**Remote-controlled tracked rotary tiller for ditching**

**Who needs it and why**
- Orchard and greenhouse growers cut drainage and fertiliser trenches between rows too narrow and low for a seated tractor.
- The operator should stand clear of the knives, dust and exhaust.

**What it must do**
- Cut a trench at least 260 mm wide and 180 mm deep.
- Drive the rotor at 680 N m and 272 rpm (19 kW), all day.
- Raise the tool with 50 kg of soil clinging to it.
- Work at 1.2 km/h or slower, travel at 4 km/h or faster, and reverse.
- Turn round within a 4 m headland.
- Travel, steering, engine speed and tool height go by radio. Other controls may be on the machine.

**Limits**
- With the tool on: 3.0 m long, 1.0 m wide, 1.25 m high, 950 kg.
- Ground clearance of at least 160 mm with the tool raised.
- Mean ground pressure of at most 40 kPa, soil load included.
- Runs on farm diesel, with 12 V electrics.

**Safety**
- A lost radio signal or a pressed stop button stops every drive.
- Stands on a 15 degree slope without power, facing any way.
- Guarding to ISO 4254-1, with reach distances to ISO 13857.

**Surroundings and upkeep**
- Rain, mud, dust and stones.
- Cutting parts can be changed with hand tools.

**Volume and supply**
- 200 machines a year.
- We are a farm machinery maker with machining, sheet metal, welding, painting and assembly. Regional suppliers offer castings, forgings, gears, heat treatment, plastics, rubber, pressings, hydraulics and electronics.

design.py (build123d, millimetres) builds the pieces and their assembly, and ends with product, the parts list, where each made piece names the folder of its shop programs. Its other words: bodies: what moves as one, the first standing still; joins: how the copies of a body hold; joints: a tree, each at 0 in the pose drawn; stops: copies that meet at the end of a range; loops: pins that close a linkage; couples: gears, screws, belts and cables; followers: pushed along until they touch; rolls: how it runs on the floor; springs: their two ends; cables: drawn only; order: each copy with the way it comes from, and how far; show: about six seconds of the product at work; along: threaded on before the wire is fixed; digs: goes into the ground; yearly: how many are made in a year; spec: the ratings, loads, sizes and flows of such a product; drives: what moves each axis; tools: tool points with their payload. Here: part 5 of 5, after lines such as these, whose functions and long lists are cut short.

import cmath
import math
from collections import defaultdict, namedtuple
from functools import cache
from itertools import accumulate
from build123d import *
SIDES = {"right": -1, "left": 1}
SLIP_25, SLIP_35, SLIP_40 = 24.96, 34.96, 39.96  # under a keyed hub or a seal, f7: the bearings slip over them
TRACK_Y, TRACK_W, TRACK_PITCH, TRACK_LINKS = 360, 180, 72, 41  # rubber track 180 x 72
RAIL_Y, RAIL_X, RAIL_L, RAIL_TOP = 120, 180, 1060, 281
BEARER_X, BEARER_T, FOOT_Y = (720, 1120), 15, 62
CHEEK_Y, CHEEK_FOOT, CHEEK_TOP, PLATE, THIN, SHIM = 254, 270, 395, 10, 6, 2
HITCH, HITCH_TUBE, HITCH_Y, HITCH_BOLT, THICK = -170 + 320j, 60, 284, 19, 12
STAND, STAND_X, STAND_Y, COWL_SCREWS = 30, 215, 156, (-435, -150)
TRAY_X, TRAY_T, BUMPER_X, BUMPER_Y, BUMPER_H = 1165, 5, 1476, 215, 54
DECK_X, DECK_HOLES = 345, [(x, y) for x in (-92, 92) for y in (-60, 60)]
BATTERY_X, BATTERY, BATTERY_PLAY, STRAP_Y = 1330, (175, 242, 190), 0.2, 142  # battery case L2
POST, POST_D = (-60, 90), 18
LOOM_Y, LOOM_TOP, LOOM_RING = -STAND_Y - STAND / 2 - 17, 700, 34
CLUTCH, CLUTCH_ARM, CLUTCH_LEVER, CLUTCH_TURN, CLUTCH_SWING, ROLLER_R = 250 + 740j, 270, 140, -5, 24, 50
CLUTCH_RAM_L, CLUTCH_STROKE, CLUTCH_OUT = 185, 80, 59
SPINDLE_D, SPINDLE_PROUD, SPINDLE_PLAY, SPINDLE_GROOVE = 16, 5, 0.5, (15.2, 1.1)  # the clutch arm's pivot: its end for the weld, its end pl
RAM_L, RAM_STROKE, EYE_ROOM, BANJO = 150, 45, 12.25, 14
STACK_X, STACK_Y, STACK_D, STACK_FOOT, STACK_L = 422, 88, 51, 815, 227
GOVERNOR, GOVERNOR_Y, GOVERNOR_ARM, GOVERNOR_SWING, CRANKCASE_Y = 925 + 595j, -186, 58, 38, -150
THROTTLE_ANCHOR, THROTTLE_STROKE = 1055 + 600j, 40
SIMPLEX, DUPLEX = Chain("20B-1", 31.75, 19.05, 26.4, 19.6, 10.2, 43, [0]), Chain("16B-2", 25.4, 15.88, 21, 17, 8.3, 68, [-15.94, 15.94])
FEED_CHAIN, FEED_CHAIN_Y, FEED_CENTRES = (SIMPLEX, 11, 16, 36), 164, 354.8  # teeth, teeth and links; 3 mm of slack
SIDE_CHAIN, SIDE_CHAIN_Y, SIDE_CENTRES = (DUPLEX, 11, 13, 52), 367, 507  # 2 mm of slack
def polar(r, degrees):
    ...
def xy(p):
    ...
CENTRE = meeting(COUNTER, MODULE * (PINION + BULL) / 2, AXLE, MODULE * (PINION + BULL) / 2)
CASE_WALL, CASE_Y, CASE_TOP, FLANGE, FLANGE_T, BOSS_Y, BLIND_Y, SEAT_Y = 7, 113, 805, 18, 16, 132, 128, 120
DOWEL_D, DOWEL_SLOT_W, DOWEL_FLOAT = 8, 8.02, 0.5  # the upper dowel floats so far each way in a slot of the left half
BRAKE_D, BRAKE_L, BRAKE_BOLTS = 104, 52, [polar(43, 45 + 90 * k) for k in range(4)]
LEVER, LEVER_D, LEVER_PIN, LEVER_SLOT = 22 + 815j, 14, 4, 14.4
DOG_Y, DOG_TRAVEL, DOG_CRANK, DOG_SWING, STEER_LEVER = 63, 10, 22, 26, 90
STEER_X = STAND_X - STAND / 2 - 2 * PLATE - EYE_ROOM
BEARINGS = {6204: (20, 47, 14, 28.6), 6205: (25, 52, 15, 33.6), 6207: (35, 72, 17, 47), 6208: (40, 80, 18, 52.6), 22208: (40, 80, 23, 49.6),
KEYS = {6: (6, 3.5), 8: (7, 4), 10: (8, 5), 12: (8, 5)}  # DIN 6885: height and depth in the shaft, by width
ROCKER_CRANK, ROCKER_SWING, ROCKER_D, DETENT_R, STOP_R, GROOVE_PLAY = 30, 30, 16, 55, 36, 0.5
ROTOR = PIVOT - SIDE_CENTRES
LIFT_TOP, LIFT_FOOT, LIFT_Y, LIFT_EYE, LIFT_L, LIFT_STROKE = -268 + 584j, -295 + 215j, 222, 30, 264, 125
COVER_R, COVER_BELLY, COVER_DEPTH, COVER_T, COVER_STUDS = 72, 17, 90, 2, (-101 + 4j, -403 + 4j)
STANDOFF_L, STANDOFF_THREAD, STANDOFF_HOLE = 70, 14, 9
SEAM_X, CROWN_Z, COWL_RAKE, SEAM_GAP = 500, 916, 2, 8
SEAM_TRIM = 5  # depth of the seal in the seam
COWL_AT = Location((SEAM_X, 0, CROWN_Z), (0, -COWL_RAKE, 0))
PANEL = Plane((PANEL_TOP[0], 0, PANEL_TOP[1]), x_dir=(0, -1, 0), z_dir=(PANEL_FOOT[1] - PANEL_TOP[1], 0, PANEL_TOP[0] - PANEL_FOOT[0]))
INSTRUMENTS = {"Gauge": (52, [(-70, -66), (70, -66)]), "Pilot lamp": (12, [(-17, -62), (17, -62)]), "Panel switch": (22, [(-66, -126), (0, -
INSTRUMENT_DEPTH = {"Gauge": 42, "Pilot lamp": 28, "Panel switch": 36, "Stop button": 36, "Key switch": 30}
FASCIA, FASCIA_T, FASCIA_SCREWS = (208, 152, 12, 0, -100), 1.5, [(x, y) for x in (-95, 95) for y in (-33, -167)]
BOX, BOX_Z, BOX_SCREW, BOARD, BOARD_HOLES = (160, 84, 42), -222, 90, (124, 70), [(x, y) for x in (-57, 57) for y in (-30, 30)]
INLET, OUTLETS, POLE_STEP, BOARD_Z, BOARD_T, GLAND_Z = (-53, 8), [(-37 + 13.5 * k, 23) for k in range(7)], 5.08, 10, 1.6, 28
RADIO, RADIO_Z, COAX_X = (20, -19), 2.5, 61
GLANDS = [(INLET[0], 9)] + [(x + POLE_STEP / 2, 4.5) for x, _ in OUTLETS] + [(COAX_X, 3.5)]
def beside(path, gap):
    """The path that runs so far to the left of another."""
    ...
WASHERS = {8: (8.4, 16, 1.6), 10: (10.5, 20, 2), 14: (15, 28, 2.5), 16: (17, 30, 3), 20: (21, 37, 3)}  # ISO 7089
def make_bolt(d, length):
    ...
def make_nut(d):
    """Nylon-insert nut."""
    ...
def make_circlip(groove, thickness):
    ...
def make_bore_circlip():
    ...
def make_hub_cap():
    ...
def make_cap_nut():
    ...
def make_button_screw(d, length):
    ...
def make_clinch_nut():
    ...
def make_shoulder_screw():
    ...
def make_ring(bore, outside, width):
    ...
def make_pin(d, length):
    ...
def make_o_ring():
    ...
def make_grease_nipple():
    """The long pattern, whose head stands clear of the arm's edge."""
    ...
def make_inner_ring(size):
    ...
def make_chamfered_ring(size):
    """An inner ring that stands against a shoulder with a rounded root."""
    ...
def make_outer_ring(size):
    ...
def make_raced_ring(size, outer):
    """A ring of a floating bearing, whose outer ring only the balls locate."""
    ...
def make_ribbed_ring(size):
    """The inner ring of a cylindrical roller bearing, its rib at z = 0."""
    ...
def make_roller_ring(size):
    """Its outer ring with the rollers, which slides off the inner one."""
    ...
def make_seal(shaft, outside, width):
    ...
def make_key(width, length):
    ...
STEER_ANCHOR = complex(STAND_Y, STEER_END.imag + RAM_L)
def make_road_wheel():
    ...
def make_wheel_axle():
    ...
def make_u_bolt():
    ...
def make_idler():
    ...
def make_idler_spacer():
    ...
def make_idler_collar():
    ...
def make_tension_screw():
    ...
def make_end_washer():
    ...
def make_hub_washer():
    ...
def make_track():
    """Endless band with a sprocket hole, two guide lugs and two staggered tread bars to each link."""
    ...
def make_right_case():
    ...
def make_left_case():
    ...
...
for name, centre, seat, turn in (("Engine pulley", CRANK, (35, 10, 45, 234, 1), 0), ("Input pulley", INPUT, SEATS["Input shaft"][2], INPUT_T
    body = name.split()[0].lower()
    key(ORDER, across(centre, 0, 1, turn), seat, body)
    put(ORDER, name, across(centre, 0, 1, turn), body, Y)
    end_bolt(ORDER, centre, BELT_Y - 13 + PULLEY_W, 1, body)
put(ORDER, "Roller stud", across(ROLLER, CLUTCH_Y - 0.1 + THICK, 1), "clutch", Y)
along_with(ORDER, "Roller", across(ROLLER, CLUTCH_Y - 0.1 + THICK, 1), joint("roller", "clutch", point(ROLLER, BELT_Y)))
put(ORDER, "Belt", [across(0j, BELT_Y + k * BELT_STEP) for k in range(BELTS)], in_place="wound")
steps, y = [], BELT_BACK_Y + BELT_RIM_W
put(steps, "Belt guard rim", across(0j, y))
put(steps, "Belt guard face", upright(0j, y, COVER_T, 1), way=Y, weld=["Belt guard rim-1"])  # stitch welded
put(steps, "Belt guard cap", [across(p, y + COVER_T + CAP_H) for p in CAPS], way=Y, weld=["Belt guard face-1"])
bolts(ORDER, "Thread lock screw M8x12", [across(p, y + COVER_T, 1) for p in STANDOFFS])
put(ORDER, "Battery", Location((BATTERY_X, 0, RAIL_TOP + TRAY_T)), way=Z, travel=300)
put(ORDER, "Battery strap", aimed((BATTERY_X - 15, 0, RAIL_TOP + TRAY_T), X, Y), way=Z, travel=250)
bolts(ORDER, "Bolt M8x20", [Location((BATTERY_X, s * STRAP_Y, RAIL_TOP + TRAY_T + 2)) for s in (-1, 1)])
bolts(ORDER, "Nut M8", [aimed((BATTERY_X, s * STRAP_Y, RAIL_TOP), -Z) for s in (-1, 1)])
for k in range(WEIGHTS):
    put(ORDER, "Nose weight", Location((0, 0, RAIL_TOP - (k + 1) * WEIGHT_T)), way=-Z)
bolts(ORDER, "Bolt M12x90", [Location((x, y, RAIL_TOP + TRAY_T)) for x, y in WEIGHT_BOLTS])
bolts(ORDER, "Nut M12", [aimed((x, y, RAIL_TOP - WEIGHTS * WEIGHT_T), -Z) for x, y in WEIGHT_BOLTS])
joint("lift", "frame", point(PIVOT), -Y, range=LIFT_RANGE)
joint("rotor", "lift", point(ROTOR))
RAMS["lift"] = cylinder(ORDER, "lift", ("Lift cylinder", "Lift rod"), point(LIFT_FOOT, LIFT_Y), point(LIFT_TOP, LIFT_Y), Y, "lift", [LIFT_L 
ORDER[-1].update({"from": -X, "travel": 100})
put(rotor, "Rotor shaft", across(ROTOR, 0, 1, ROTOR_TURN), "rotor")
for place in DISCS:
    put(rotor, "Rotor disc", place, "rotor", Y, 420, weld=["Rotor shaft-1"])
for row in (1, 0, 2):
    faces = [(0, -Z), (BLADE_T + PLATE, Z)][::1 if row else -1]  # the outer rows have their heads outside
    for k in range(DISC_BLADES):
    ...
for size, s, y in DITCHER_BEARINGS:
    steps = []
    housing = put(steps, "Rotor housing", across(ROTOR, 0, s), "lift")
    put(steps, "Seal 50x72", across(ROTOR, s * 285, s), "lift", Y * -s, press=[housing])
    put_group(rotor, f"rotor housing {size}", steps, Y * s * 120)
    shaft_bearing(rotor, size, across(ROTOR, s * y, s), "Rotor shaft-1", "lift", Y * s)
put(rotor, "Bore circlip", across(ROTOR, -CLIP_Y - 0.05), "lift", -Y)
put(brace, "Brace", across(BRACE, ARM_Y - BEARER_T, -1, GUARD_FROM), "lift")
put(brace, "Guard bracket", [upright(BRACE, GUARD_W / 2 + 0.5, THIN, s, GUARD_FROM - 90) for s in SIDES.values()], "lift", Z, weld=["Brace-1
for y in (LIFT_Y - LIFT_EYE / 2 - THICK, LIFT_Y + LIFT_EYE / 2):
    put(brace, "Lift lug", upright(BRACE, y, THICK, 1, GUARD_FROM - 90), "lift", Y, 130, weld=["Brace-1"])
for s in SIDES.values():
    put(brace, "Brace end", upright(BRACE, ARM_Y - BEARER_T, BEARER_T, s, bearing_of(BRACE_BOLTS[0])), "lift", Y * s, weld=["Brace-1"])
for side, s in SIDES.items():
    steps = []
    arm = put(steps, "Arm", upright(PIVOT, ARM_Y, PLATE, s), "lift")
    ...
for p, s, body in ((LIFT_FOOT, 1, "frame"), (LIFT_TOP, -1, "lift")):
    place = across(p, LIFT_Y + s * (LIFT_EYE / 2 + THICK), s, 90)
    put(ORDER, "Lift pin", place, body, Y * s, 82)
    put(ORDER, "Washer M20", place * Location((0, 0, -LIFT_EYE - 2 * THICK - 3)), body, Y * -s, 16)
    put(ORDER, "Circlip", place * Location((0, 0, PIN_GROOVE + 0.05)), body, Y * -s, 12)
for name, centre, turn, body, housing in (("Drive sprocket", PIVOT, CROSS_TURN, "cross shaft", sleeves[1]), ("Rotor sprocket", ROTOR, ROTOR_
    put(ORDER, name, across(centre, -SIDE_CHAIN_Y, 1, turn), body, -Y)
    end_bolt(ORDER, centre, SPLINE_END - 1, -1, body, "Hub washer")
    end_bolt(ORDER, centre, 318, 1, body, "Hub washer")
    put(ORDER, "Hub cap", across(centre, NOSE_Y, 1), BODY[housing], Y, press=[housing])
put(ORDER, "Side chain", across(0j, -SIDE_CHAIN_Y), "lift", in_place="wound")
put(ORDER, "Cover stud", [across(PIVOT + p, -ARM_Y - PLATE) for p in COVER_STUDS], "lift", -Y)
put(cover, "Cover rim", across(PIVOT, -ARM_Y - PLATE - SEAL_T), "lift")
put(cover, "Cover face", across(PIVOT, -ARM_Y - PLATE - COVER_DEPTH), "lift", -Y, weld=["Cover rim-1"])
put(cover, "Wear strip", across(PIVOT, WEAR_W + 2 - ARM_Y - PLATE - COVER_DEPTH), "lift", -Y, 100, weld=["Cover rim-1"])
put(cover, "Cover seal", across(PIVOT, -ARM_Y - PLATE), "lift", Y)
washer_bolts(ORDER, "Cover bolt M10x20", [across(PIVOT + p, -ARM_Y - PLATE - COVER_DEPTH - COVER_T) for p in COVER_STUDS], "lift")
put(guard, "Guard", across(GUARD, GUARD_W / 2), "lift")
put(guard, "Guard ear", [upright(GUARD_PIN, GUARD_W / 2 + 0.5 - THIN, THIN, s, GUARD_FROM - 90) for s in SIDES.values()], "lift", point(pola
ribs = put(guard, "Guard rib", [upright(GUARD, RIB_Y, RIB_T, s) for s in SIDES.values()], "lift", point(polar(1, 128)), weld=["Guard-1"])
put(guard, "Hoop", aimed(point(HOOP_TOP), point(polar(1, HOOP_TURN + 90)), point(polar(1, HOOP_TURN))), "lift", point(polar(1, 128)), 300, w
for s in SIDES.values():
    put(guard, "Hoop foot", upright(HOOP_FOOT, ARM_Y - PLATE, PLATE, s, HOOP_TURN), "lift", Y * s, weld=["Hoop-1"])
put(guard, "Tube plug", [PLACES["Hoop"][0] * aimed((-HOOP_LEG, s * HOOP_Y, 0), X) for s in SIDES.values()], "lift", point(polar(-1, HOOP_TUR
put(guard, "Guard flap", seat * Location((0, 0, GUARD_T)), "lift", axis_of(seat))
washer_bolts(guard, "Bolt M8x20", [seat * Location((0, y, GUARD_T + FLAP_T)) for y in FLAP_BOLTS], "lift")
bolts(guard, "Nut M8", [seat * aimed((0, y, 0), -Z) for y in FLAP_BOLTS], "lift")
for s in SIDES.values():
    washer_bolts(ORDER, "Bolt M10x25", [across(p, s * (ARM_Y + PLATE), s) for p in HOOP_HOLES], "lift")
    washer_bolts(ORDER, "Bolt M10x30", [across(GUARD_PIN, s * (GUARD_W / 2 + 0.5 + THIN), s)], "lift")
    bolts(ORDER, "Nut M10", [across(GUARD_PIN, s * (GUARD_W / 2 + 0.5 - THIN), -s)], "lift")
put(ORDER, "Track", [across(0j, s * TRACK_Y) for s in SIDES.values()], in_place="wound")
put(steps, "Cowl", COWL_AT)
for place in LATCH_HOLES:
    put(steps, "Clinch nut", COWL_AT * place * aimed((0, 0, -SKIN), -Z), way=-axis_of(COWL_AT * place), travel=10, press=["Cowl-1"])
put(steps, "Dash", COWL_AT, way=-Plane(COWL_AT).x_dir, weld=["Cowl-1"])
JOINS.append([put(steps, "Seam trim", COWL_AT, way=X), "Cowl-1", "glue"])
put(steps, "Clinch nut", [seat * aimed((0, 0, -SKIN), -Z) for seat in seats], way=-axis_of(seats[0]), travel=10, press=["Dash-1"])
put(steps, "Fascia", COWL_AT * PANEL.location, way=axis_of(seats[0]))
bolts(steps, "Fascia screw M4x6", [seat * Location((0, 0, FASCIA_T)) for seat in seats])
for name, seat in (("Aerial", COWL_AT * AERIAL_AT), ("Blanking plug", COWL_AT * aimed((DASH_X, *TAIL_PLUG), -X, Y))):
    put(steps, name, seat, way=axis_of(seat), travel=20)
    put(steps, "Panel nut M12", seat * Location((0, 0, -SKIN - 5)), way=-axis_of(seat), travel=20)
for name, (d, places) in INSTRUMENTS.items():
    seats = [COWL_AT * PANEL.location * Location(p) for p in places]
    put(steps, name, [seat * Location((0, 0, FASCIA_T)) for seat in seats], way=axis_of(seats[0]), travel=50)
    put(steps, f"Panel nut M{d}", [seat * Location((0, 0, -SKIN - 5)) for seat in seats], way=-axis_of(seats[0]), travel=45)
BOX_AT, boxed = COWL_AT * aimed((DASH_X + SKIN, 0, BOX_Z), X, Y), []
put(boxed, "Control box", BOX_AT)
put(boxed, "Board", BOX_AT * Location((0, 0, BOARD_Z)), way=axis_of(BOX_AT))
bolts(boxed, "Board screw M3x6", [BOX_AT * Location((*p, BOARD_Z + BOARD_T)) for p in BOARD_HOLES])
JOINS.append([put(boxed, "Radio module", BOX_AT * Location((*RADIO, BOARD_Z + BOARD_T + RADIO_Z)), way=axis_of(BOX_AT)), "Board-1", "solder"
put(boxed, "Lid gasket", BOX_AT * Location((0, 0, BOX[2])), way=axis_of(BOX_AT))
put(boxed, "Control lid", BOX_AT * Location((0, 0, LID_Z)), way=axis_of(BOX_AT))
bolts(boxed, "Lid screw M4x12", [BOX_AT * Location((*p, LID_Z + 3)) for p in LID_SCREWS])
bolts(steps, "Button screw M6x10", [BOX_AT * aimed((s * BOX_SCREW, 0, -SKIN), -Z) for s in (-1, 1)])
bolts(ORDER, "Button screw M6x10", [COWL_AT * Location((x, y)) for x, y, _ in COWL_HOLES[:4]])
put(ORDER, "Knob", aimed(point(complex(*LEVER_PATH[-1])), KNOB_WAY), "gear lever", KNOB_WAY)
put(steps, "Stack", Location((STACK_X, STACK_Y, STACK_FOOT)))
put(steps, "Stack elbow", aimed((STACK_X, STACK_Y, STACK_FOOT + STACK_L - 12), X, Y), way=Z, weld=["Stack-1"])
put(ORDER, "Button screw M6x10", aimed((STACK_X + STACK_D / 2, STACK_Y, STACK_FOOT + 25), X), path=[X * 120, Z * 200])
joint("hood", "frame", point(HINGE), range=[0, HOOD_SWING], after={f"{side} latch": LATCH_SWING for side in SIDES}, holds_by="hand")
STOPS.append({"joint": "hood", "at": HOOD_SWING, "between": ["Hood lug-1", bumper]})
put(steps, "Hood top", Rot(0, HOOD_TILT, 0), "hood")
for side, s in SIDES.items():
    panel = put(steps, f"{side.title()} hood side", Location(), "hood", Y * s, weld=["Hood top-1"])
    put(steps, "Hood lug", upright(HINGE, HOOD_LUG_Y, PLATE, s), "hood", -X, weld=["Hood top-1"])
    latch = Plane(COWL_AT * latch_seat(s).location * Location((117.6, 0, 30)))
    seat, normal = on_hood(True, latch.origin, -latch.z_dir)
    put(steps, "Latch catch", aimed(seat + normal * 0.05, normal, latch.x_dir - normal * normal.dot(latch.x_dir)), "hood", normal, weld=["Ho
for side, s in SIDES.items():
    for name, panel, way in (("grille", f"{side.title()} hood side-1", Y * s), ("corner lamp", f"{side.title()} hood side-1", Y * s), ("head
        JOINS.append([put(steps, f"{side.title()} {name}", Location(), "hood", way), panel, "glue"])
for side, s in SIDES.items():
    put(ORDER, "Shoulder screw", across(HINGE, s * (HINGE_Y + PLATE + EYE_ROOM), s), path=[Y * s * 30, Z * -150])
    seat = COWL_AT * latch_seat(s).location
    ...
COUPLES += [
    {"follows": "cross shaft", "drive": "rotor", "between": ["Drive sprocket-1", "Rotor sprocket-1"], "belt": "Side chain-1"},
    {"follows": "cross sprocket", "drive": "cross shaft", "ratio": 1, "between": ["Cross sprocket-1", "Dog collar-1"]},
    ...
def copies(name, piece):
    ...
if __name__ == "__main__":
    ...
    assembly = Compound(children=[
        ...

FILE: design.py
        *copies("Rotor shaft", make_rotor_shaft()),  # Rotor shaft
        *copies("Rotor housing", make_rotor_housing()),  # Rotor housing
        *copies("Rotor disc", make_rotor_disc()),  # Rotor disc
        *copies("Steering shaft", make_steering_shaft()),  # Steering shaft
        *copies("Steering crank", make_steering_crank()),  # Steering crank
        *copies("Shift rail", make_shift_rail()),  # Shift rail
        *copies("Shift rod", make_shift_rod()),  # Shift rod
        *copies("Shift fork", make_shift_fork()),  # Shift fork
        *copies("Idler spacer", make_idler_spacer()),  # Idler spacer
        *copies("U-bolt", make_u_bolt()),  # U-bolt
        *copies("End washer", make_end_washer()),  # End washer
        *copies("Hub washer", make_hub_washer()),  # Hub washer
        *copies("Hub cap", make_hub_cap()),  # Hub cap
        *copies("Cover stud", make_cover_stud()),  # Cover stud
        *copies("Throttle post", make_throttle_post()),  # Throttle post
        *copies("Idler collar", make_idler_collar()),  # Idler collar
        *copies("Tension screw", make_tension_screw()),  # Tension screw
        *copies("Road wheel", make_road_wheel()),  # Road wheel
        *copies("Idler", make_idler()),  # Idler
        *copies("Engine pulley", make_engine_pulley()),  # Engine pulley
        *copies("Right case", make_right_case()),  # Right case
        *copies("Left case", make_left_case()),  # Left case
        *copies("Input pulley", make_input_pulley()),  # Input pulley
        *copies("Hatch", make_hatch()),  # Hatch
        *copies("Hatch rib", make_hatch_rib()),  # Hatch rib
        *copies("Wheel axle", make_wheel_axle()),  # Wheel axle
        *copies("Input shaft", make_input_shaft()),  # Input shaft
        *copies("PTO shaft", make_pto_shaft()),  # PTO shaft
        *copies("Centre shaft", make_centre_shaft()),  # Centre shaft
        *copies("Half shaft", make_half_shaft()),  # Half shaft
        *copies("Cross shaft", make_cross_shaft()),  # Cross shaft
        *copies("Right blade", make_right_blade()),  # Right blade
        *copies("Left blade", make_left_blade()),  # Left blade
        *copies("Countershaft", make_countershaft()),  # Countershaft
        *copies("Low pinion", make_low_pinion()),  # Low pinion
        *copies("Fast gear", make_fast_gear()),  # Fast gear
        *copies("Reverse gear", make_reverse_gear()),  # Reverse gear
        *copies("PTO gear", make_pto_gear()),  # PTO gear
        *copies("Bull gear", make_bull_gear()),  # Bull gear
        *copies("Low gear", make_low_gear()),  # Low gear
        *copies("High gear", make_high_gear()),  # High gear
        *copies("Centre gear", make_centre_gear()),  # Centre gear
        *copies("Dog pinion", make_dog_pinion()),  # Dog pinion
        *copies("Brake cup", make_brake_cup()),  # Brake cup
        *copies("Arm boss", make_arm_boss()),  # Arm boss
        *copies("Pivot bush", make_pivot_bush()),  # Pivot bush
        *copies("Dog spring", make_dog_spring()),  # Dog spring
        *copies("Tensioner blade", make_tensioner_blade()),  # Tensioner blade
        *copies("Cowl", make_cowl()),  # Cowl
        *copies("Dash", make_dash()),  # Dash
        *copies("Fascia", make_fascia()),  # Fascia
        *copies("Fascia screw M4x6", make_button_screw(4, 6)),  # Fascia screw M4x6
        *copies("Blanking plug", make_blanking_plug()),  # Blanking plug
        *copies("Hood top", make_hood_top()),  # Hood top
        *copies("Right hood side", make_right_hood_side()),  # Right hood side
        *copies("Left hood side", make_left_hood_side()),  # Left hood side
        *copies("Hood lug", make_hood_lug()),  # Hood lug
        *copies("Stack", make_stack()),  # Stack
        *copies("Right grille", make_right_grille()),  # Right grille
        *copies("Left grille", make_left_grille()),  # Left grille
        *copies("Board", make_board()),  # Board
        *copies("Radio module", make_radio_module()),  # Radio module
        *copies("Aerial", make_aerial()),  # Aerial
        *copies("Track", make_track()),  # Track
        *copies("Engine", make_engine()),  # Engine
        *copies("Crankshaft", make_crankshaft()),  # Crankshaft
        *copies("Governor lever", make_governor_lever()),  # Governor lever
        *copies("Radiator", make_radiator()),  # Radiator
        *copies("Fuel tank", make_fuel_tank()),  # Fuel tank
        *copies("Air cleaner", make_air_cleaner()),  # Air cleaner
        *copies("Intake pipe", make_intake_pipe()),  # Intake pipe
        *copies("Fuel filter", make_fuel_filter()),  # Fuel filter
        *copies("Silencer", make_silencer()),  # Silencer
        *copies("Pump", make_pump()),  # Pump
        *copies("Stack elbow", make_stack_elbow()),  # Stack elbow
        *copies("Oil tank", make_oil_tank()),  # Oil tank
        *copies("Battery", make_battery()),  # Battery
        *copies("Belt", make_belt()),  # Belt
        *copies("Roller", make_roller()),  # Roller
        *copies("Roller stud", make_roller_stud()),  # Roller stud
        *copies("Ram", make_ram()),  # Ram
        *copies("Ram rod", make_ram_rod()),  # Ram rod
        *copies("Clutch ram", make_clutch_ram()),  # Clutch ram
        *copies("Clutch rod", make_clutch_rod()),  # Clutch rod
        *copies("Lift cylinder", make_lift_cylinder()),  # Lift cylinder
        *copies("Lift rod", make_lift_rod()),  # Lift rod
        *copies("Throttle motor", make_throttle_motor()),  # Throttle motor
        *copies("Throttle rod", make_throttle_rod()),  # Throttle rod
        *copies("Parking brake", make_parking_brake()),  # Parking brake
        *copies("Brake hub", make_brake_hub()),  # Brake hub
        *copies("Knob", make_knob()),  # Knob
        *copies("Detent", make_detent()),  # Detent
        *copies("Detent ball", make_detent_ball()),  # Detent ball
        *copies("Seam trim", make_seam_trim()),  # Seam trim
        *copies("Latch base", make_latch_base()),  # Latch base
        *copies("Latch lever", make_latch_lever()),  # Latch lever
        *copies("Latch catch", make_latch_catch()),  # Latch catch
        *copies("Gauge", make_gauge()),  # Gauge
        *copies("Pilot lamp", make_pilot_lamp()),  # Pilot lamp
        *copies("Panel switch", make_panel_switch()),  # Panel switch
        *copies("Stop button", make_stop_button()),  # Stop button
        *copies("Key switch", make_key_switch()),  # Key switch
        *copies("Control box", make_control_box()),  # Control box
        *copies("Control lid", make_control_lid()),  # Control lid
        *copies("Lid gasket", make_lid_gasket()),  # Lid gasket
        *copies("Right corner lamp", make_right_corner_lamp()),  # Right corner lamp
        *copies("Left corner lamp", make_left_corner_lamp()),  # Left corner lamp
        *copies("Right head lamp", make_right_head_lamp()),  # Right head lamp
        *copies("Left head lamp", make_left_head_lamp()),  # Left head lamp
        *copies("Cap nut", make_cap_nut()),  # Cap nut
        *copies("Shoulder screw", make_shoulder_screw()),  # Shoulder screw
        *copies("Feed chain", make_chain(SIMPLEX, FEED_PINS)),  # Feed chain
        *copies("Side chain", make_chain(DUPLEX, SIDE_PINS)),  # Side chain
        *copies("PTO sprocket", make_chain_sprocket(SIMPLEX, FEED_CHAIN[1], *PTO_HUB)),  # PTO sprocket
        *copies("Cross sprocket", make_cross_sprocket()),  # Cross sprocket
        *copies("Drive sprocket", make_chain_sprocket(DUPLEX, SIDE_CHAIN[1], *SIDE_HUB)),  # Drive sprocket
        *copies("Rotor sprocket", make_chain_sprocket(DUPLEX, SIDE_CHAIN[2], *SIDE_HUB)),  # Rotor sprocket
        *copies("Crank pin", make_crank_pin()),  # Crank pin
        *copies("Lever pin", make_pin(LEVER_PIN, 40)),  # Lever pin
        *copies("Case dowel", make_pin(DOWEL_D, 20)),  # Case dowel
        *copies("Spring pin", make_pin(5, 32)),  # Spring pin
        *copies("Washer M10", make_ring(*WASHERS[10])),  # Washer M10
        *copies("Washer M8", make_ring(*WASHERS[8])),  # Washer M8
        *copies("Washer M14", make_ring(*WASHERS[14])),  # Washer M14
        *copies("Washer M16", make_ring(*WASHERS[16])),  # Washer M16
        *copies("Bearing 6204 inner", make_inner_ring(6204)),  # Bearing 6204 inner
        *copies("Bearing 6204 outer", make_outer_ring(6204)),  # Bearing 6204 outer
        *copies("Bearing 6205 inner", make_inner_ring(6205)),  # Bearing 6205 inner
        *copies("Bearing 6205 outer", make_outer_ring(6205)),  # Bearing 6205 outer
        *copies("Bearing 6207 inner", make_inner_ring(6207)),  # Bearing 6207 inner
        *copies("Bearing 6207 outer", make_outer_ring(6207)),  # Bearing 6207 outer
        *copies("Bearing 6208 inner", make_raced_ring(6208, False)),  # Bearing 6208 inner
        *copies("Bearing 6208 outer", make_raced_ring(6208, True)),  # Bearing 6208 outer
        *copies("Bearing 22208 inner", make_chamfered_ring(22208)),  # Bearing 22208 inner
        *copies("Bearing 22208 outer", make_outer_ring(22208)),  # Bearing 22208 outer
        *copies("Bearing NJ207 inner", make_ribbed_ring("NJ207")),  # Bearing NJ207 inner
        *copies("Bearing NJ207 outer", make_roller_ring("NJ207")),  # Bearing NJ207 outer
        *copies("Bearing NJ208 inner", make_ribbed_ring("NJ208")),  # Bearing NJ208 inner
        *copies("Bearing NJ208 outer", make_roller_ring("NJ208")),  # Bearing NJ208 outer
        *copies("Seal 25x40", make_seal(SLIP_25, 40, 7)),  # Seal 25x40
        *copies("Seal 28x47", make_seal(28, 47, 7)),  # Seal 28x47
        *copies("Seal 35x52", make_seal(SLIP_35, 52, 7)),  # Seal 35x52
        *copies("Seal 40x52", make_seal(SLIP_40, 52, 7)),  # Seal 40x52
        *copies("Seal 42x62", make_seal(41.9, 62, 7)),  # Seal 42x62
        *copies("Seal 50x72", make_seal(50, 72, 8)),  # Seal 50x72
        *copies("Key 8x25", make_key(8, 25)),  # Key 8x25
        *copies("Key 8x40", make_key(8, 40)),  # Key 8x40
        *copies("Key 8x36", make_key(8, 36)),  # Key 8x36
        *copies("Key 8x50", make_key(8, 50)),  # Key 8x50
        *copies("Key 10x22", make_key(10, 22)),  # Key 10x22
        *copies("Key 12x80", make_key(12, 80)),  # Key 12x80
        *copies("Key 8x80", make_key(8, 80)),  # Key 8x80
        *copies("Key 10x45", make_key(10, 45)),  # Key 10x45
        *copies("Key 10x63", make_key(10, 63)),  # Key 10x63
        *copies("Bolt M6x12", make_bolt(6, 12)),  # Bolt M6x12
        *copies("Bolt M8x20", make_bolt(8, 20)),  # Bolt M8x20
        *copies("Bolt M8x30", make_bolt(8, 30)),  # Bolt M8x30
        *copies("Bolt M8x65", make_bolt(8, 65)),  # Bolt M8x65
        *copies("Bolt M10x20", make_bolt(10, 20)),  # Bolt M10x20
        *copies("Bolt M10x25", make_bolt(10, 25)),  # Bolt M10x25
        *copies("Bolt M10x30", make_bolt(10, 30)),  # Bolt M10x30
        *copies("Bolt M12x25", make_bolt(12, 25)),  # Bolt M12x25
        *copies("Bolt M12x90", make_bolt(12, 90)),  # Bolt M12x90
        *copies("Bolt M14x60", make_bolt(14, 60)),  # Bolt M14x60
        *copies("Bolt M16x30", make_bolt(16, 30)),  # Bolt M16x30
        *copies("Cover bolt M10x20", make_bolt(10, 20)),  # Cover bolt M10x20
        *copies("Oil plug M16x20", make_bolt(16, 20)),  # Oil plug M16x20
        *copies("Circlip", make_circlip(19, 1.2)),  # Circlip
        *copies("Spindle circlip", make_circlip(SPINDLE_GROOVE[0], 1)),  # Spindle circlip
        *copies("Clutch bush", make_clutch_bush()),  # Clutch bush
        *copies("Bore circlip", make_bore_circlip()),  # Bore circlip
        *copies("Clinch nut", make_clinch_nut()),  # Clinch nut
        *copies("O-ring", make_o_ring()),  # O-ring
        *copies("Sealing ring", make_ring(16.2, 22, 1.5)),  # Sealing ring
        *copies("Lever boot", make_lever_boot()),  # Lever boot
        *copies("Grease nipple", make_grease_nipple()),  # Grease nipple
        *copies("Lock washer M12", make_ring(13, 19.5, 2.5)),  # Lock washer M12
        *copies("Washer M20", make_ring(*WASHERS[20])),  # Washer M20
        *copies("Pivot bolt M20x120", make_bolt(20, 120)),  # Pivot bolt M20x120
        *copies("Board screw M3x6", make_button_screw(3, 6)),  # Board screw M3x6
        *copies("Lid screw M4x12", make_button_screw(4, 12)),  # Lid screw M4x12
        *copies("Button screw M6x10", make_button_screw(6, 10)),  # Button screw M6x10
        *copies("Thread lock screw M8x12", make_button_screw(8, 12)),  # Thread lock screw M8x12
        *copies("Standoff", make_standoff()),  # Standoff
        *copies("Nut M8", make_nut(8)),  # Nut M8
        *copies("Nut M10", make_nut(10)),  # Nut M10
        *copies("Nut M12", make_nut(12)),  # Nut M12
        *copies("Nut M14", make_nut(14)),  # Nut M14
        *copies("Nut M20", make_nut(20)),  # Nut M20
        *copies("Panel nut M12", make_panel_nut(12)),  # Panel nut M12
        *copies("Panel nut M22", make_panel_nut(22)),  # Panel nut M22
        *copies("Panel nut M52", make_panel_nut(52)),  # Panel nut M52
    ])

S235, S355, ALLOY, GEAR_STEEL, WEAR_STEEL = "mild steel S235", "structural steel S355", "alloy steel 42CrMo4", "case-hardening steel 16MnCr5", "wear steel 450 HB"
BLACK, RED, BLUE = "#1b1d1e paint", "#cc3239 paint", "#2f5a80 paint"
DIESEL = "water-cooled diesel engine, lying single cylinder, 23.5 kW at 2200 rpm, complete with starter, alternator, governor, fuel solenoid, radiator, tank, filters, silencer and 1.6 cc gear pump"  # 3.5 l/min at 25 bar are 150 W of heat
RAM, CLUTCH_RAM = [f"single-acting hydraulic cylinder {bore}/11 x {stroke} with return spring of 120 to 160 N, eyes for 12 mm pins" for bore, stroke in ((20, RAM_STROKE), (22, CLUTCH_STROKE))]
LIFT_RAM = f"hydraulic cylinder 40/25 x {LIFT_STROKE} with pilot check valve, eyes for 20 mm pins, 160 bar"
PARKING_BRAKE = "spring-applied multi-disc brake 100 Nm, released by oil at 15 bar, hub bore 25 with keyway"
THROTTLE = f"linear actuator 12 V 1.5 A, 60 N, 40 mm/s, stroke {THROTTLE_STROKE}, self-locking, with end switches, IP65"


def made(material, finish, *names):
    return {name: {"folder": name.lower().replace(" ", "_").replace("-", "_"), "material": material, "finish": finish} for name in names}


def unit(name, material, finish, grams, *threads):
    return {"bought": name, "material": material, "finish": finish, "grams": grams, **({"threads": list(threads)} if threads else {})}


def thread(male, d, pitch, start, end):
    return {"male": male, "d": d, "pitch": pitch, "from": start, "to": end}


PIECES = {
    **made(S235, BLACK, "Rail", "Rear cross member", "Front cross member", "Beam", "Post", "Stub", "Guide tube", "Guide end", "Bearer", "Hitch tube", "Hitch end", "Hitch plate", "Lift foot", "Stand", "Cowl bar", "Lug", "Deck", "Tray", "Bumper", "Battery strap", "Battery stop", "Loom ring", "Hinge post", "Fork back", "Fork prong", "Slider", "Slider nut", "Axle flange", "Clutch arm", "Brace", "Brace end", "Lift lug", "Guard", "Guard rib", "Hoop", "Hoop foot", "Cover rim", "Cover face", "Tensioner block", "Beam sleeve", "Keeper plate", "Keeper pin"),
    **made(S235, BLACK, "Nose weight", "Stay lug", "Guard ear", "Guard bracket", "Wear strip", "Feed plate", "Feed rim", "Feed face", "Feed stud", "Feed block", "Clutch well", "Well end", "Rocker block", "Rotor lever"),
    **made(S355, BLACK, "Pivot sleeve", "Wheel housing", "Sprocket", "Sprocket hub", "Axle tube", "Steering lever", "Arm", "Arm boss", "Rotor housing", "Rotor disc", "Gear lever", "Cheek", "Rocker quadrant"),
    **made(S355, "steel", "Steering shaft", "Steering crank", "Shift rail", "Shift rod", "Rocker shaft", "Rocker crank"),
    **made(WEAR_STEEL, "steel", "Cross sprocket"),
    **made(S235, "steel", "Shift fork", "Idler spacer"),
    **made(S235, "zinc steel", "U-bolt", "End washer", "Cover stud", "Idler collar", "Tension screw", "Hub washer", "Throttle post", "Axle shim", "Cross spacer"),
    **made("cast iron", BLACK, "Road wheel", "Idler", "Engine pulley"),
    **made("cast iron", BLUE, "Right case", "Left case", "Input pulley"),
    **made(S235, BLUE, "Hatch", "Hatch rib"),
    **made(ALLOY, "steel", "Wheel axle", "PTO shaft", "Centre shaft", "Half shaft", "Cross shaft", "Lift pin", "Dog collar", "Rocker pin"),
    **made(ALLOY, BLACK, "Rotor shaft", "Right blade", "Left blade"),
    **made(GEAR_STEEL, "steel", "Input shaft", "Countershaft", "Low pinion", "Fast gear", "Reverse gear", "PTO gear", "Bull gear", "Low gear", "High gear", "Centre gear", "Dog pinion", "Crank pin"),
    **made("rubber NBR", "#3a3936 rubber", "Guard flap"),
    **made("phosphor bronze", "bronze", "Brake cup", "Pivot bush", "Sprocket bush"),
    **made("spring steel", "blackened steel", "Dog spring", "Tensioner blade"),
    **made("steel DC01", RED, "Cowl", "Dash", "Fascia", "Hood top", "Right hood side", "Left hood side"),
    **made(S235, RED, "Hood lug"),
    **made("stainless steel 304", "stainless steel", "Stack"),
    **made("PA12", "#2b2d30 plastic", "Right grille", "Left grille"),
    **made("FR4", "green plastic", "Board"),
    **made(S235, BLACK, "Belt guard post", "Belt guard boss", "Belt guard back", "Belt guard rim", "Belt guard face"),
    **made("steel DC01", BLACK, "Belt guard cap"),
    **made(S355, BLACK, "Clutch boss", "Clutch spindle"),

    **{name: {"bought": "ISO4017 " + name.split()[-1], "finish": "zinc steel"} for name in PLACES if name.startswith(("Bolt", "Oil plug"))},
    **{name: {"bought": "ISO7380 " + name.split()[-1]} for name in PLACES if " screw M" in name},
    **{name: {"bought": "ISO7040 " + name.split()[-1], "finish": "zinc steel"} for name in PLACES if name.startswith("Nut")},
    **{name: unit(f"round-ended feather key {w} x {KEYS[w][0]}, {n} long, to DIN 6885, heat-treated", ALLOY, "bright steel", round(w * KEYS[w][0] * n / 135)) for name in PLACES if name[:4] == "Key " and "x" in name for w, n in [map(int, name[4:].split("x"))]},
    **{f"Bearing {size} {ring}": {"bought": f"BEARING {size}"} for size in (6204, 6205) for ring in ("inner", "outer")},
    **{f"Bearing {size} {ring}": unit("{}, {} x {} x {}".format(name, *BEARINGS[size]), "steel", "steel", round(grams * share)) for ring, share in (("inner", 0.3), ("outer", 0.7)) for size, name, grams in (
        (6207, "ball bearing 6207-2RS", 290), (6208, "ball bearing 6208-2RS", 370), (22208, "spherical roller bearing 22208", 530), ("NJ207", "cylindrical roller bearing NJ207", 310), ("NJ208", "cylindrical roller bearing NJ208", 390))},
    **{f"Seal {d}x{bore}": unit(f"rotary shaft seal {d} x {bore} x {w}, type AS, nbr", "rubber NBR", "black rubber", bore // 3) for d, bore, w in ((25, 40, 7), (28, 47, 7), (35, 52, 7), (40, 52, 7), (42, 62, 7), (50, 72, 8))},
    **{f"Panel nut M{d}": unit(f"ring nut M{d} x 1", "PA6", "black plastic", 3, thread(False, d, 1, [0, 0, 0], [0, 0, 5])) for d in (12, 22, 52)},
    **{name: unit(DIESEL, "steel", {"Intake pipe": "#59626b paint", "Fuel filter": "#232a44 paint"}.get(name, BLACK), grams) for name, grams in ENGINE_FITTINGS.items()},
    **{f"{name} sprocket": unit(f"sprocket {chain.name}, {teeth} teeth, hub splined 8 x 36 x 40 to ISO 14, heat-treated", ALLOY, "blackened steel", grams) for name, chain, teeth, grams in (("PTO", *FEED_CHAIN[:2], 1400), ("Drive", *SIDE_CHAIN[:2], 1650), ("Rotor", DUPLEX, SIDE_CHAIN[2], 2250))},
    **{f"{name} chain": unit(f"roller chain {chain.name}, {links} pitches", "steel", "grey steel", grams * links) for name, (chain, *_, links), grams in (("Feed", FEED_CHAIN, 118), ("Side", SIDE_CHAIN, 137))},
    **{f"{side} corner lamp": unit(f"amber LED corner lamp 12 V 2 W, {side.lower()}", "PC", "#f09020 plastic", 60) for side in ("Right", "Left")},
    **{f"{side} head lamp": unit(f"LED head lamp 12 V 6 W, {side.lower()}", "PC", "#e4e8ea plastic", 110) for side in ("Right", "Left")},
    "Silencer": unit(DIESEL, "steel", BLACK, ENGINE_FITTINGS["Silencer"], thread(False, 6, 1, [STACK_X + 18, STACK_Y, STACK_FOOT + 25], [STACK_X + 24, STACK_Y, STACK_FOOT + 25])),
    "Engine": unit(DIESEL, "cast iron", "#454f5e paint", 135000, thread(False, 10, 1.5, *[list(point(THROTTLE_ANCHOR, CRANKCASE_Y + y)) for y in (0, 14)])),
    "Governor lever": unit(DIESEL, "steel", "zinc steel", 150, thread(False, 10, 1.5, [GOVERNOR_ARM, 0, 0], [GOVERNOR_ARM, 0, PLATE])),
    "Throttle motor": unit(THROTTLE, "aluminium", BLACK, 220),
    "Throttle rod": unit(THROTTLE, "stainless steel 304", "stainless steel", 70),
    "Parking brake": unit(PARKING_BRAKE, "steel", BLACK, 2700),
    "Brake hub": unit(PARKING_BRAKE, "steel", "steel", 330),
    "Radio module": unit("radio transceiver module 433 MHz, serial, 5 V 0.1 A, with U.FL socket", "FR4", "blue plastic", 3),
    "Aerial": unit("puck aerial 433 MHz, stud M12, with 1 m of coaxial cable and U.FL plug", "ABS", "black plastic", 45, thread(True, 12, 1, [0, 0, 0], [0, 0, -14])),
    "Blanking plug": unit("slotted blanking plug M12 x 1, nickel plated", "brass", "nickel", 15, thread(True, 12, 1, [0, 0, 0], [0, 0, -8])),
    "Lever grip": unit("rubber grip for a 12 mm lever, NBR", "rubber NBR", "black rubber", 18),
    "V-ring": unit("V-ring seal VA 50, NBR", "rubber NBR", "black rubber", 5),
    **{f"{name} seal": unit(f"U-section edge seal 5 x 7 for 2 mm sheet, NBR, {length} m", "rubber NBR", "black rubber", 45) for name, length in (("Cover", 1.5), ("Feed", 1.3))},
    "Hub cap": unit("pressed hub cap 80", "steel", "zinc steel", 75),
    "Bore circlip": {**unit("bore circlip DIN 472 80 x 2.5, groove 83.5 x 2.65", "spring steel", "blackened steel", 22), "flexible": True},
    "Crankshaft": unit(DIESEL, "steel", "dark grey paint", 50000, thread(False, 12, 1.75, [0, 0, 263], [0, 0, 239])),
    "Track": unit(f"rubber track {TRACK_W} x {TRACK_PITCH} x {TRACK_LINKS}, with steel cords and inserts", "rubber", "#303233 rubber", 32000),
    "Belt": {**unit("cogged narrow V-belt XPB 2200, 16.3 x 13, datum length 2200, of a matched set", "rubber", "black rubber", 400), "flexible": True},
    "Roller": unit("flat idler pulley 100 x 62 with ball bearings, sunk stud M12", "steel", "zinc steel", 1000),
    "Roller stud": unit("flat idler pulley 100 x 62 with ball bearings, sunk stud M12", "steel", "zinc steel", 160, thread(True, 12, 1.75, [0, 0, 0], [0, 0, -THICK])),
    "Ram": unit(RAM, "steel", BLACK, 380),
    "Ram rod": unit(RAM, "steel, hard chromed", "chrome", 130),
    "Clutch ram": unit(CLUTCH_RAM, "steel", BLACK, 480),
    "Clutch rod": unit(CLUTCH_RAM, "steel, hard chromed", "chrome", 160),
    "Lift cylinder": unit(LIFT_RAM, "steel", BLACK, 2000),
    "Lift rod": unit(LIFT_RAM, "steel, hard chromed", "chrome", 1050),
    "Oil tank": unit("hydraulic tank unit 7 l with filter, 150 bar relief, open-centre lift valve, and three 3/2 valves on a 25 bar pilot supply, coils 12 V 20 W", "steel", BLACK, 21000),
    "Battery": unit("lead-acid starter battery 12 V 60 Ah, case L2, with terminal fuse 20 A", "PP", "black plastic", 15500),
    "Stack elbow": unit("stainless exhaust elbow 65 degrees, socket for 51 tube", "stainless steel 304", "stainless steel", 350),
    "Knob": unit("gear lever ball knob 38, tapped M14", "bakelite", "black plastic", 35, thread(False, 14, 2, [0, 0, 0], [0, 0, -16])),
    "Detent": unit("gearbox detent plunger M12 x 50 with spring and ball, 60 N", "steel", "blackened steel", 30, thread(True, 12, 1.75, [0, 0, 9.5], [0, 0, 60])),
    "Detent ball": unit("gearbox detent plunger M12 x 50 with spring and ball, 60 N", "steel", "steel", 2),
    "Seam trim": unit(f"rubber edge seal {SEAM_TRIM} x {SEAM_GAP}, EPDM", "rubber EPDM", "black rubber", 45),
    "Latch base": unit("toggle latch 150 x 30 with spring detent", "stainless steel 304", "stainless steel", 45),
    "Latch lever": unit("toggle latch 150 x 30 with spring detent", "stainless steel 304", "stainless steel", 70),
    "Latch catch": unit("catch plate for toggle latch, weld-on", "stainless steel 304", "stainless steel", 15),
    "Gauge": unit("electric panel gauge 52 mm, 12 V", "ABS", "black plastic", 110, thread(True, 52, 1, [0, 0, 0], [0, 0, -42])),
    "Pilot lamp": unit("pilot lamp 12 mm, 12 V", "PC", "#8a1020 plastic", 10, thread(True, 12, 1, [0, 0, 0], [0, 0, -28])),
    "Panel switch": unit("rotary switch 22 mm, 12 V 15 A", "PA6", "black plastic", 40, thread(True, 22, 1, [0, 0, 0], [0, 0, -36])),
    "Stop button": unit("emergency stop button 22 mm, normally closed, 12 V 15 A", "PA6", "black plastic", 45, thread(True, 22, 1, [0, 0, 0], [0, 0, -36])),
    "Key switch": unit("key starter switch 22 mm, 12 V 30 A", "PA6", "black plastic", 70, thread(True, 22, 1, [0, 0, 0], [0, 0, -30])),
    "Control box": unit("flanged enclosure 160 x 84 x 45, IP65, base with brass inserts and glands", "PC", "dark grey plastic", 130, *[thread(False, d, pitch, [*p, top], [*p, top - depth]) for d, pitch, top, depth, places in ((4, 0.7, BOX[2], 12, LID_SCREWS), (3, 0.5, BOARD_Z, 8, BOARD_HOLES), (6, 1, 9, 9, [(-BOX_SCREW, 0), (BOX_SCREW, 0)])) for p in places]),
    "Control lid": unit("lid of flanged enclosure 160 x 84", "PC", "dark grey plastic", 45),
    "Lid gasket": unit("flat gasket of flanged enclosure 160 x 84, EPDM", "rubber EPDM", "black rubber", 3),
    "Cover bolt M10x20": {"bought": "ISO4017 M10x20", "finish": "dark grey steel"},
    "Standoff": unit(f"hexagon standoff M8 x {STANDOFF_L}, male and female, 13 across flats, with thread lock", "steel", "zinc steel", 80, thread(True, 8, 1.25, [0, 0, 0], [0, 0, -STANDOFF_THREAD]), thread(False, 8, 1.25, [0, 0, STANDOFF_L], [0, 0, STANDOFF_L - STANDOFF_THREAD])),
    "Cap nut": {"bought": "DIN1587 M16", "finish": "blackened steel"},
    **{f"Washer M{d}": {"bought": f"ISO7089 M{d}"} for d in WASHERS},
    "Clinch nut": {"bought": "CLINCH M4"},
    "O-ring": {"bought": "ORING 19x2", "material": "rubber NBR"},
    "Sealing ring": unit("sealing ring DIN 7603 A 16 x 22 x 1.5", "copper", "copper", 2),
    "Lever boot": unit("rubber rain cap for a 14 mm lever, NBR", "rubber NBR", "black rubber", 12),
    "Grease nipple": unit("extended grease nipple M6, 33 long, head to DIN 71412", "zinc steel", "zinc steel", 8, thread(True, 6, 1, [0, 0, -5.5], [0, 0, 0])),
    "Lock washer M12": unit("wedge lock washer pair M12, DIN 25201", "steel", "zinc steel", 4),
    "Shoulder screw": unit("shoulder screw ISO 7379, 12 x 12, M10", "steel", "blackened steel", 32, thread(True, 10, 1.5, [0, 0, -EYE_ROOM], [0, 0, -EYE_ROOM - 16])),
    "Pivot bolt M20x120": unit("hexagon bolt ISO 4014 M20 x 120, 10.9", "steel", "zinc steel", 370, thread(True, 20, 2.5, [0, 0, -74], [0, 0, -120])),
    "Circlip": {**unit("shaft circlip DIN 471 20 x 1.2, groove 19 x 1.3", "spring steel", "blackened steel", 1.3), "flexible": True},
    "Spindle circlip": {**unit("shaft circlip DIN 471 16 x 1, groove 15.2 x 1.1", "spring steel", "blackened steel", 0.7), "flexible": True},
    "Clutch bush": unit("flanged sintered bush 16 x 22 x 16, flange 28 x 3", "sintered bronze SINT-A50, oil-soaked", "bronze", 24),
    "Tube plug": unit("rubber plug for round tube 34 x 3, EPDM", "rubber EPDM", "black rubber", 14),
    "Lever pin": {"bought": "ISO2338 4x40"},
    "Case dowel": {"bought": "ISO2338 8x20"},
    "Spring pin": unit("spring pin ISO 8752, 5 x 32", "spring steel", "blackened steel", 3),
}
PIECES["Tension screw"]["threads"] = [thread(True, 20, 2.5, [0, 0, 50], [0, 0, 150]), thread(True, 20, 2.5, [0, 0, -38], [0, 0, -THICK])]
PIECES["Slider nut"]["threads"] = [thread(False, 20, 2.5, [0, 0, 0], [0, 0, BEARER_T])]
for name, length in (("Cover stud", COVER_DEPTH), ("Throttle post", THROTTLE_POST)):
    PIECES[name]["threads"] = [thread(True, 10, 1.5, [0, 0, -PLATE], [0, 0, -2.5]), thread(False, 10, 1.5, [0, 0, length], [0, 0, length - 20])]
PIECES["Arm"]["threads"] = [thread(False, 10, 1.5, [*xy(p), 0], [*xy(p), PLATE]) for p in COVER_STUDS]

# ================================================================ Wires and hoses
CABLES = []

_, RING_2, RING_3 = [centre.Z for centre in LOOM_RINGS.values()]
LOOM = [(-135, 738), (120, LOOM_TOP), (290, LOOM_TOP), (328, 600), (440, RING_3), (540, RING_3), (590, RING_2), (700, RING_2), (760, RING_3), (BUMPER_X, RING_3)]
LOOM_SLOTS = [polar(2.5 * math.sqrt(k), 137.5 * k) for k in range(16)]
LIVE, PLAIN = "red plastic", "black rubber"


def cable(d, finish, *corners, onto="frame", last=0):
    """A cable that rounds its corners; the last so many of them move with another body."""
    corners, through = [Vector(p) for p in corners], []
    bodies = ["frame"] * (len(corners) - last) + [onto] * last
    for k, (a, b) in enumerate(zip(corners, corners[1:])):
        way, ends = (b - a).normalized(), (k > 0, k < len(corners) - 2)
        cut = min(5 * d, (b - a).length / max(sum(ends), 1))
        start, end = a + way * cut * ends[0], b - way * cut * ends[1]
        through += [[bodies[k], start, way], [bodies[k + 1], end, way]] if (end - start).length > d else [[bodies[k + 1], start if ends[1] else end, way]]
    CABLES.append({"d": d, "finish": finish, "through": through})


def in_loom(d, finish, start, x, *end, **words):
    """A wire that joins the loom under the dash, follows it along the right side as far as x, and leaves for its end."""
    slot = LOOM_SLOTS.pop()
    path = [Vector(px, LOOM_Y + slot.real, pz) for px, pz in beside(LOOM, slot.imag)]
    path[0] += X * slot.real
    run = [p for p in path if p.X < x - 15]
    after = path[len(run)] - run[-1]
    cable(d, finish, *start, (path[0].X, start[-1].Y, path[0].Z), *run, run[-1] + after * ((x - run[-1].X) / after.X), *end, **words)


def behind(name, k=0, pole=0):
    """A terminal on the back of an instrument, and the first corner of its wire."""
    x, y = INSTRUMENTS[name][1][k]
    return [(COWL_AT * PANEL.location * Location((x + 3 * pole, y, FASCIA_T - INSTRUMENT_DEPTH[name] - z))).position for z in (0, 15)]


def from_board(pad, gland_x):
    corners = [(*pad, BOARD_Z + BOARD_T + 3), (gland_x, pad[1], GLAND_Z), (gland_x, BOX[1] / 2 + 25, GLAND_Z)]
    return [(BOX_AT * Location(p)).position for p in corners]


def to_lamp(top, s, pole):
    skin, normal = lamp_lead(top, s)
    return [skin + Z * 2 * pole - normal * depth for depth in (30, 0)]


def banjo(foot, top, port, y):
    return point(foot + (top - foot) / abs(top - foot) * complex(port[0], -port[1]), y)


PLUS, MINUS = [Vector(BATTERY_X + POST[0], s * POST[1], RAIL_TOP + TRAY_T + BATTERY[2] + POST_D / 2) for s in (-1, 1)]
cable(10, LIVE, PLUS + Z * POST_D / 2, (PLUS.X, PLUS.Y, 560), (PLUS.X, 60, 560), (1200, 60, 560))  # starter
cable(10, PLAIN, MINUS - X * POST_D / 2, MINUS - X * 50, (1170, MINUS.Y, 440), (1092, MINUS.Y, 465))  # earth strap; it sags to let the engine slide
in_loom(4, LIVE, behind("Key switch", 0, -2), PLUS.X, (PLUS.X, LOOM_Y, PLUS.Z), PLUS - Y * POST_D / 2)
in_loom(3, LIVE, behind("Key switch", 0, 2), 1215, (1215, LOOM_Y, 552), (1188, -60, 552), (1188, 20, 552))
in_loom(4, PLAIN, from_board((INLET[0], INLET[1] - POLE_STEP), INLET[0] - 2), 1250, (1250, LOOM_Y, 505), (1250, 20, 505), MINUS - Y * 40, MINUS - Y * POST_D / 2)
cable(4, LIVE, *from_board(INLET, INLET[0] + 2), (-110, INLET[0], 738), behind("Stop button", 0, 2)[1] + Vector(20, 0, 0), *behind("Stop button", 0, 2)[::-1])
for feed in ([("Key switch", 0), ("Stop button", 0)], [("Key switch", 0), ("Panel switch", 1), ("Panel switch", 0), ("Gauge", 0), ("Pilot lamp", 0), ("Pilot lamp", 1), ("Gauge", 1)]):
    for a, b in zip(feed, feed[1:]):
        cable(3 if len(feed) > 2 else 4, LIVE, *behind(*a), *behind(*b)[::-1])
for instrument, (x, y, z) in ((("Gauge", 0), (622, -105, 420)), (("Gauge", 1), (1035, -150, 400)), (("Pilot lamp", 0), (1060, -150, 400)), (("Pilot lamp", 1), (1048, -150, 470))):
    in_loom(3, PLAIN, behind(*instrument, 1), x, (x, LOOM_Y, z), (x, y, z))
*VALVE_LEADS, FUEL_LEAD, THROTTLE_LEAD = [from_board((x, OUTLETS[0][1]), x) for x, _ in GLANDS[1:-1]]
for lead, (end, y) in zip(VALVE_LEADS, [(1, y) for y in VALVE_Y[::-1]] + [(-1, VALVE_Y[0])]):
    coil = Vector(DECK_X + end * (COIL_X - 20), y, RAIL_TOP + TRAY_T + COIL_Z + COIL_D / 2)
    in_loom(4, PLAIN, lead, LOOM[3][0], (coil.X, -150, LOOM[3][1]), (coil.X, y, LOOM[3][1]), coil)
in_loom(4, PLAIN, FUEL_LEAD, 612, (612, -168, 440), (670, -168, 440))
for k, top in enumerate((True, False)):
    y = 130 + 12 * k
    in_loom(3, PLAIN, behind("Panel switch", k, 2), 1400, (1445, -y, 320), (1450, -y, 380), (1470, -y, 450), *to_lamp(top, -1, -1), onto="hood", last=3)
    cable(3, PLAIN, *to_lamp(top, -1, 1)[::-1], *to_lamp(top, 1, 1), onto="hood", last=4)
    cable(3, PLAIN, MINUS + Y * POST_D / 2, (MINUS.X, y + 40, MINUS.Z), (1400, y + 40, 320), (1445, y, 320), (1450, y, 380), (1470, y, 450), *to_lamp(top, 1, -1), onto="hood", last=3)
cable(20, PLAIN, (1160, -90, 405), (1160, -90, 343), (1160, -236, 343), (560, -236, 343), (480, -110, 343), (DECK_X + TANK_X, -110, 343))  # suction hose
cable(14, PLAIN, (1125, -65, 405), (1125, -65, 360), (1125, -216, 360), (570, -216, 378), (490, -60, 378), (DECK_X + TANK_X, -60, 378))  # pressure hose
for (side, s), y in zip(SIDES.items(), VALVE_Y[1:3]):
    port = Vector(STEER_X + PLATE + (EYE_ROOM + BANJO) / 2, s * (STAND_Y + RAM_PORT[1]), STEER_ANCHOR.imag - RAM_PORT[0])
    cable(8, PLAIN, (DECK_X - MANIFOLD_X, y, 480), (262, y, 480), (262, s * 120, 500), (262, port.Y + 4 * s, port.Z), port, onto=f"{side} steering barrel", last=1)
port = banjo(CLUTCH_ANCHOR, CLUTCH_PIN, RAM_PORT, CLUTCH_Y - (EYE_ROOM + BANJO) / 2)
cable(8, PLAIN, (DECK_X, MANIFOLD_Y, 505), (DECK_X, 120, 505), (port.X, 120, port.Z), port, onto="clutch barrel", last=1)
port = point(CENTRE + BANJO / 2, BOSS_Y + BRAKE_L + 18)
cable(8, PLAIN, (DECK_X + 22, MANIFOLD_Y, 505), (DECK_X + 22, 130, 505), (DECK_X + 22, port.Y, port.Z), port)  # the clutch valve also releases the parking brake
for k, sizes in enumerate(LIFT_PORTS):
    port, knee = [banjo(LIFT_FOOT, LIFT_TOP, (sizes[0], sizes[1] + out), LIFT_Y) for out in (BANJO / 2, 45)]
    x, z = DECK_X - 24 * k, 392 + 18 * k
    cable(10, PLAIN, (x, MANIFOLD_Y, 480), (x, 155, 480), (x, LIFT_Y, z), (-100, LIFT_Y, z), knee, port, onto="lift barrel", last=2)
cable(8, PLAIN, (920, -170, 690), (920, -212, 690), (740, -212, 625), (672, -160, 630), (672, -160, 598))  # fuel to the filter
cable(8, PLAIN, (672, -198, 572), (672, -235, 572), (730, -235, 440), (730, -190, 440))  # fuel to the injection pump
motor = [(PLACES["Throttle motor"][0] * Location((x, -26, 0))).position for x in (-10, 20)]
in_loom(4, PLAIN, THROTTLE_LEAD, 1100, (1100, LOOM_Y, 590), *motor, onto="throttle barrel", last=2)
aerial = [(COWL_AT * AERIAL_AT * Location((0, 0, -z))).position for z in (32, 14)]
coax = [(BOX_AT * Location(p)).position for p in ((RADIO[0] + 23, RADIO[1] - 3.8, BOARD_Z + BOARD_T + RADIO_Z + 3.5), (COAX_X, RADIO[1], GLAND_Z + 3), (COAX_X, 0, GLAND_Z), (COAX_X, BOX[1] / 2 + 25, GLAND_Z))]
cable(3, PLAIN, *coax, (-90, 150, 790), (40, aerial[0].Y, aerial[0].Z), *aerial)

product = {
    "name": "Remote-controlled tracked rotary tiller with ditching rotor",
    "yearly": 200,
    "pieces": PIECES,
    "bodies": {body: [copy for copy in BODY if BODY[copy] == body] for body in dict.fromkeys(BODY.values())},
    "joins": JOINS,

    "joints": JOINTS,
    "couples": COUPLES,
    "loops": LOOPS,
    "followers": FOLLOWERS,
    "springs": SPRINGS,
    "stops": STOPS,
    "drives": [
        {"joint": "rotor", "by": ["Engine-1", "Crankshaft-1"], "rated": 680, "peak": 780, "speed": 1630},
        {"joint": "lift", "by": RAMS["lift"], "rated": 1300, "peak": 1550, "speed": 20, "brake": True},
        {"joint": "throttle", "by": RAMS["throttle"], "rated": 2.8, "peak": 2.8, "speed": 40, "brake": True},
        *[{"joint": name, "by": RAMS[name], "rated": torque, "peak": torque, "speed": speed} for name, torque, speed in (("right steering", 55, 55), ("left steering", 55, 55), ("clutch", 100, 40))],
    ],
    "tools": [{"on": "Rotor shaft-1", "at": point(ROTOR), "payload_kg": 50}],
    "digs": [copy for copy in BODY if copy.rpartition("-")[0] in ("Left blade", "Right blade", "Rotor disc", "Guard", "Guard rib", "Guard flap")],  # the guard's tail follows in the trench, and its flap wipes the floor
    # 12 V starting rail: battery, 60 Ah, to the starter and back from the crankcase, 300 A for seconds, 35 mm2; the alternator charges over it at 15 A.
    # 12 V switched rail: 20 A fuse on the plus post, key switch, 4 mm2. It feeds the starter's solenoid (8 A), the two gauges and two pilot lamps
    #   (0.4 A, each returning through its sender on the engine: coolant, oil pressure, oil switch, charge), and the two lamp switches (1 A and 0.3 A).
    # 12 V control rail: key switch, stop button, the board's J1 and its 10 A fuse, back to the minus post, 2.5 mm2. 5 V rail: the board's regulator, 0.1 A.
    # Outputs J2 to J7, each a MOSFET with a freewheel diode and a two-core lead, 1.7 A: left and right steering, clutch, raise, lower, fuel solenoid.
    # Output J10, a bridge limited to 2 A, with a two-core lead: the throttle actuator. Header J8: the radio module, with a coaxial cable to the aerial on the cowl.
    # The fuel solenoid must be fed for the engine to run, so the stop button, the key or a lost radio signal stops all drives. The hand transmitter is left out.
    # The clutch valve must be fed for the belts to grip and the parking brake to open, so without it the tracks are braked.
    "cables": CABLES,
    "rolls": {"along": X, "wheels": [["right track", "Sprocket-1"], ["left track", "Sprocket-2"]], "driven_by": "right track"},
    "order": ORDER,
    "show": [
        {"move": {"clutch": CLUTCH_SWING, "rotor lever": ROCKER_SWING, "lift": -10, "right steering": DOG_SWING, "left steering": DOG_SWING}, "seconds": 0.7},
        {"move": {"rotor lever": 0, "right steering": 0, "left steering": 0, "throttle": GOVERNOR_SWING / 2}, "seconds": 0.5},
        {"move": {"clutch": 0, "throttle": GOVERNOR_SWING}, "seconds": 0.6},
        *[{"move": {"rotor": 360 * turns, "lift": lift}, "seconds": 1.6, "steady": True} for turns, lift in ((2.5, 32), (5, 32), (7.5, 0))],
    ],
    "spec": {"grams": 894000, "volts": 12, "loads": [{"joint": "rotor", "newton_metres": 680}]},
}
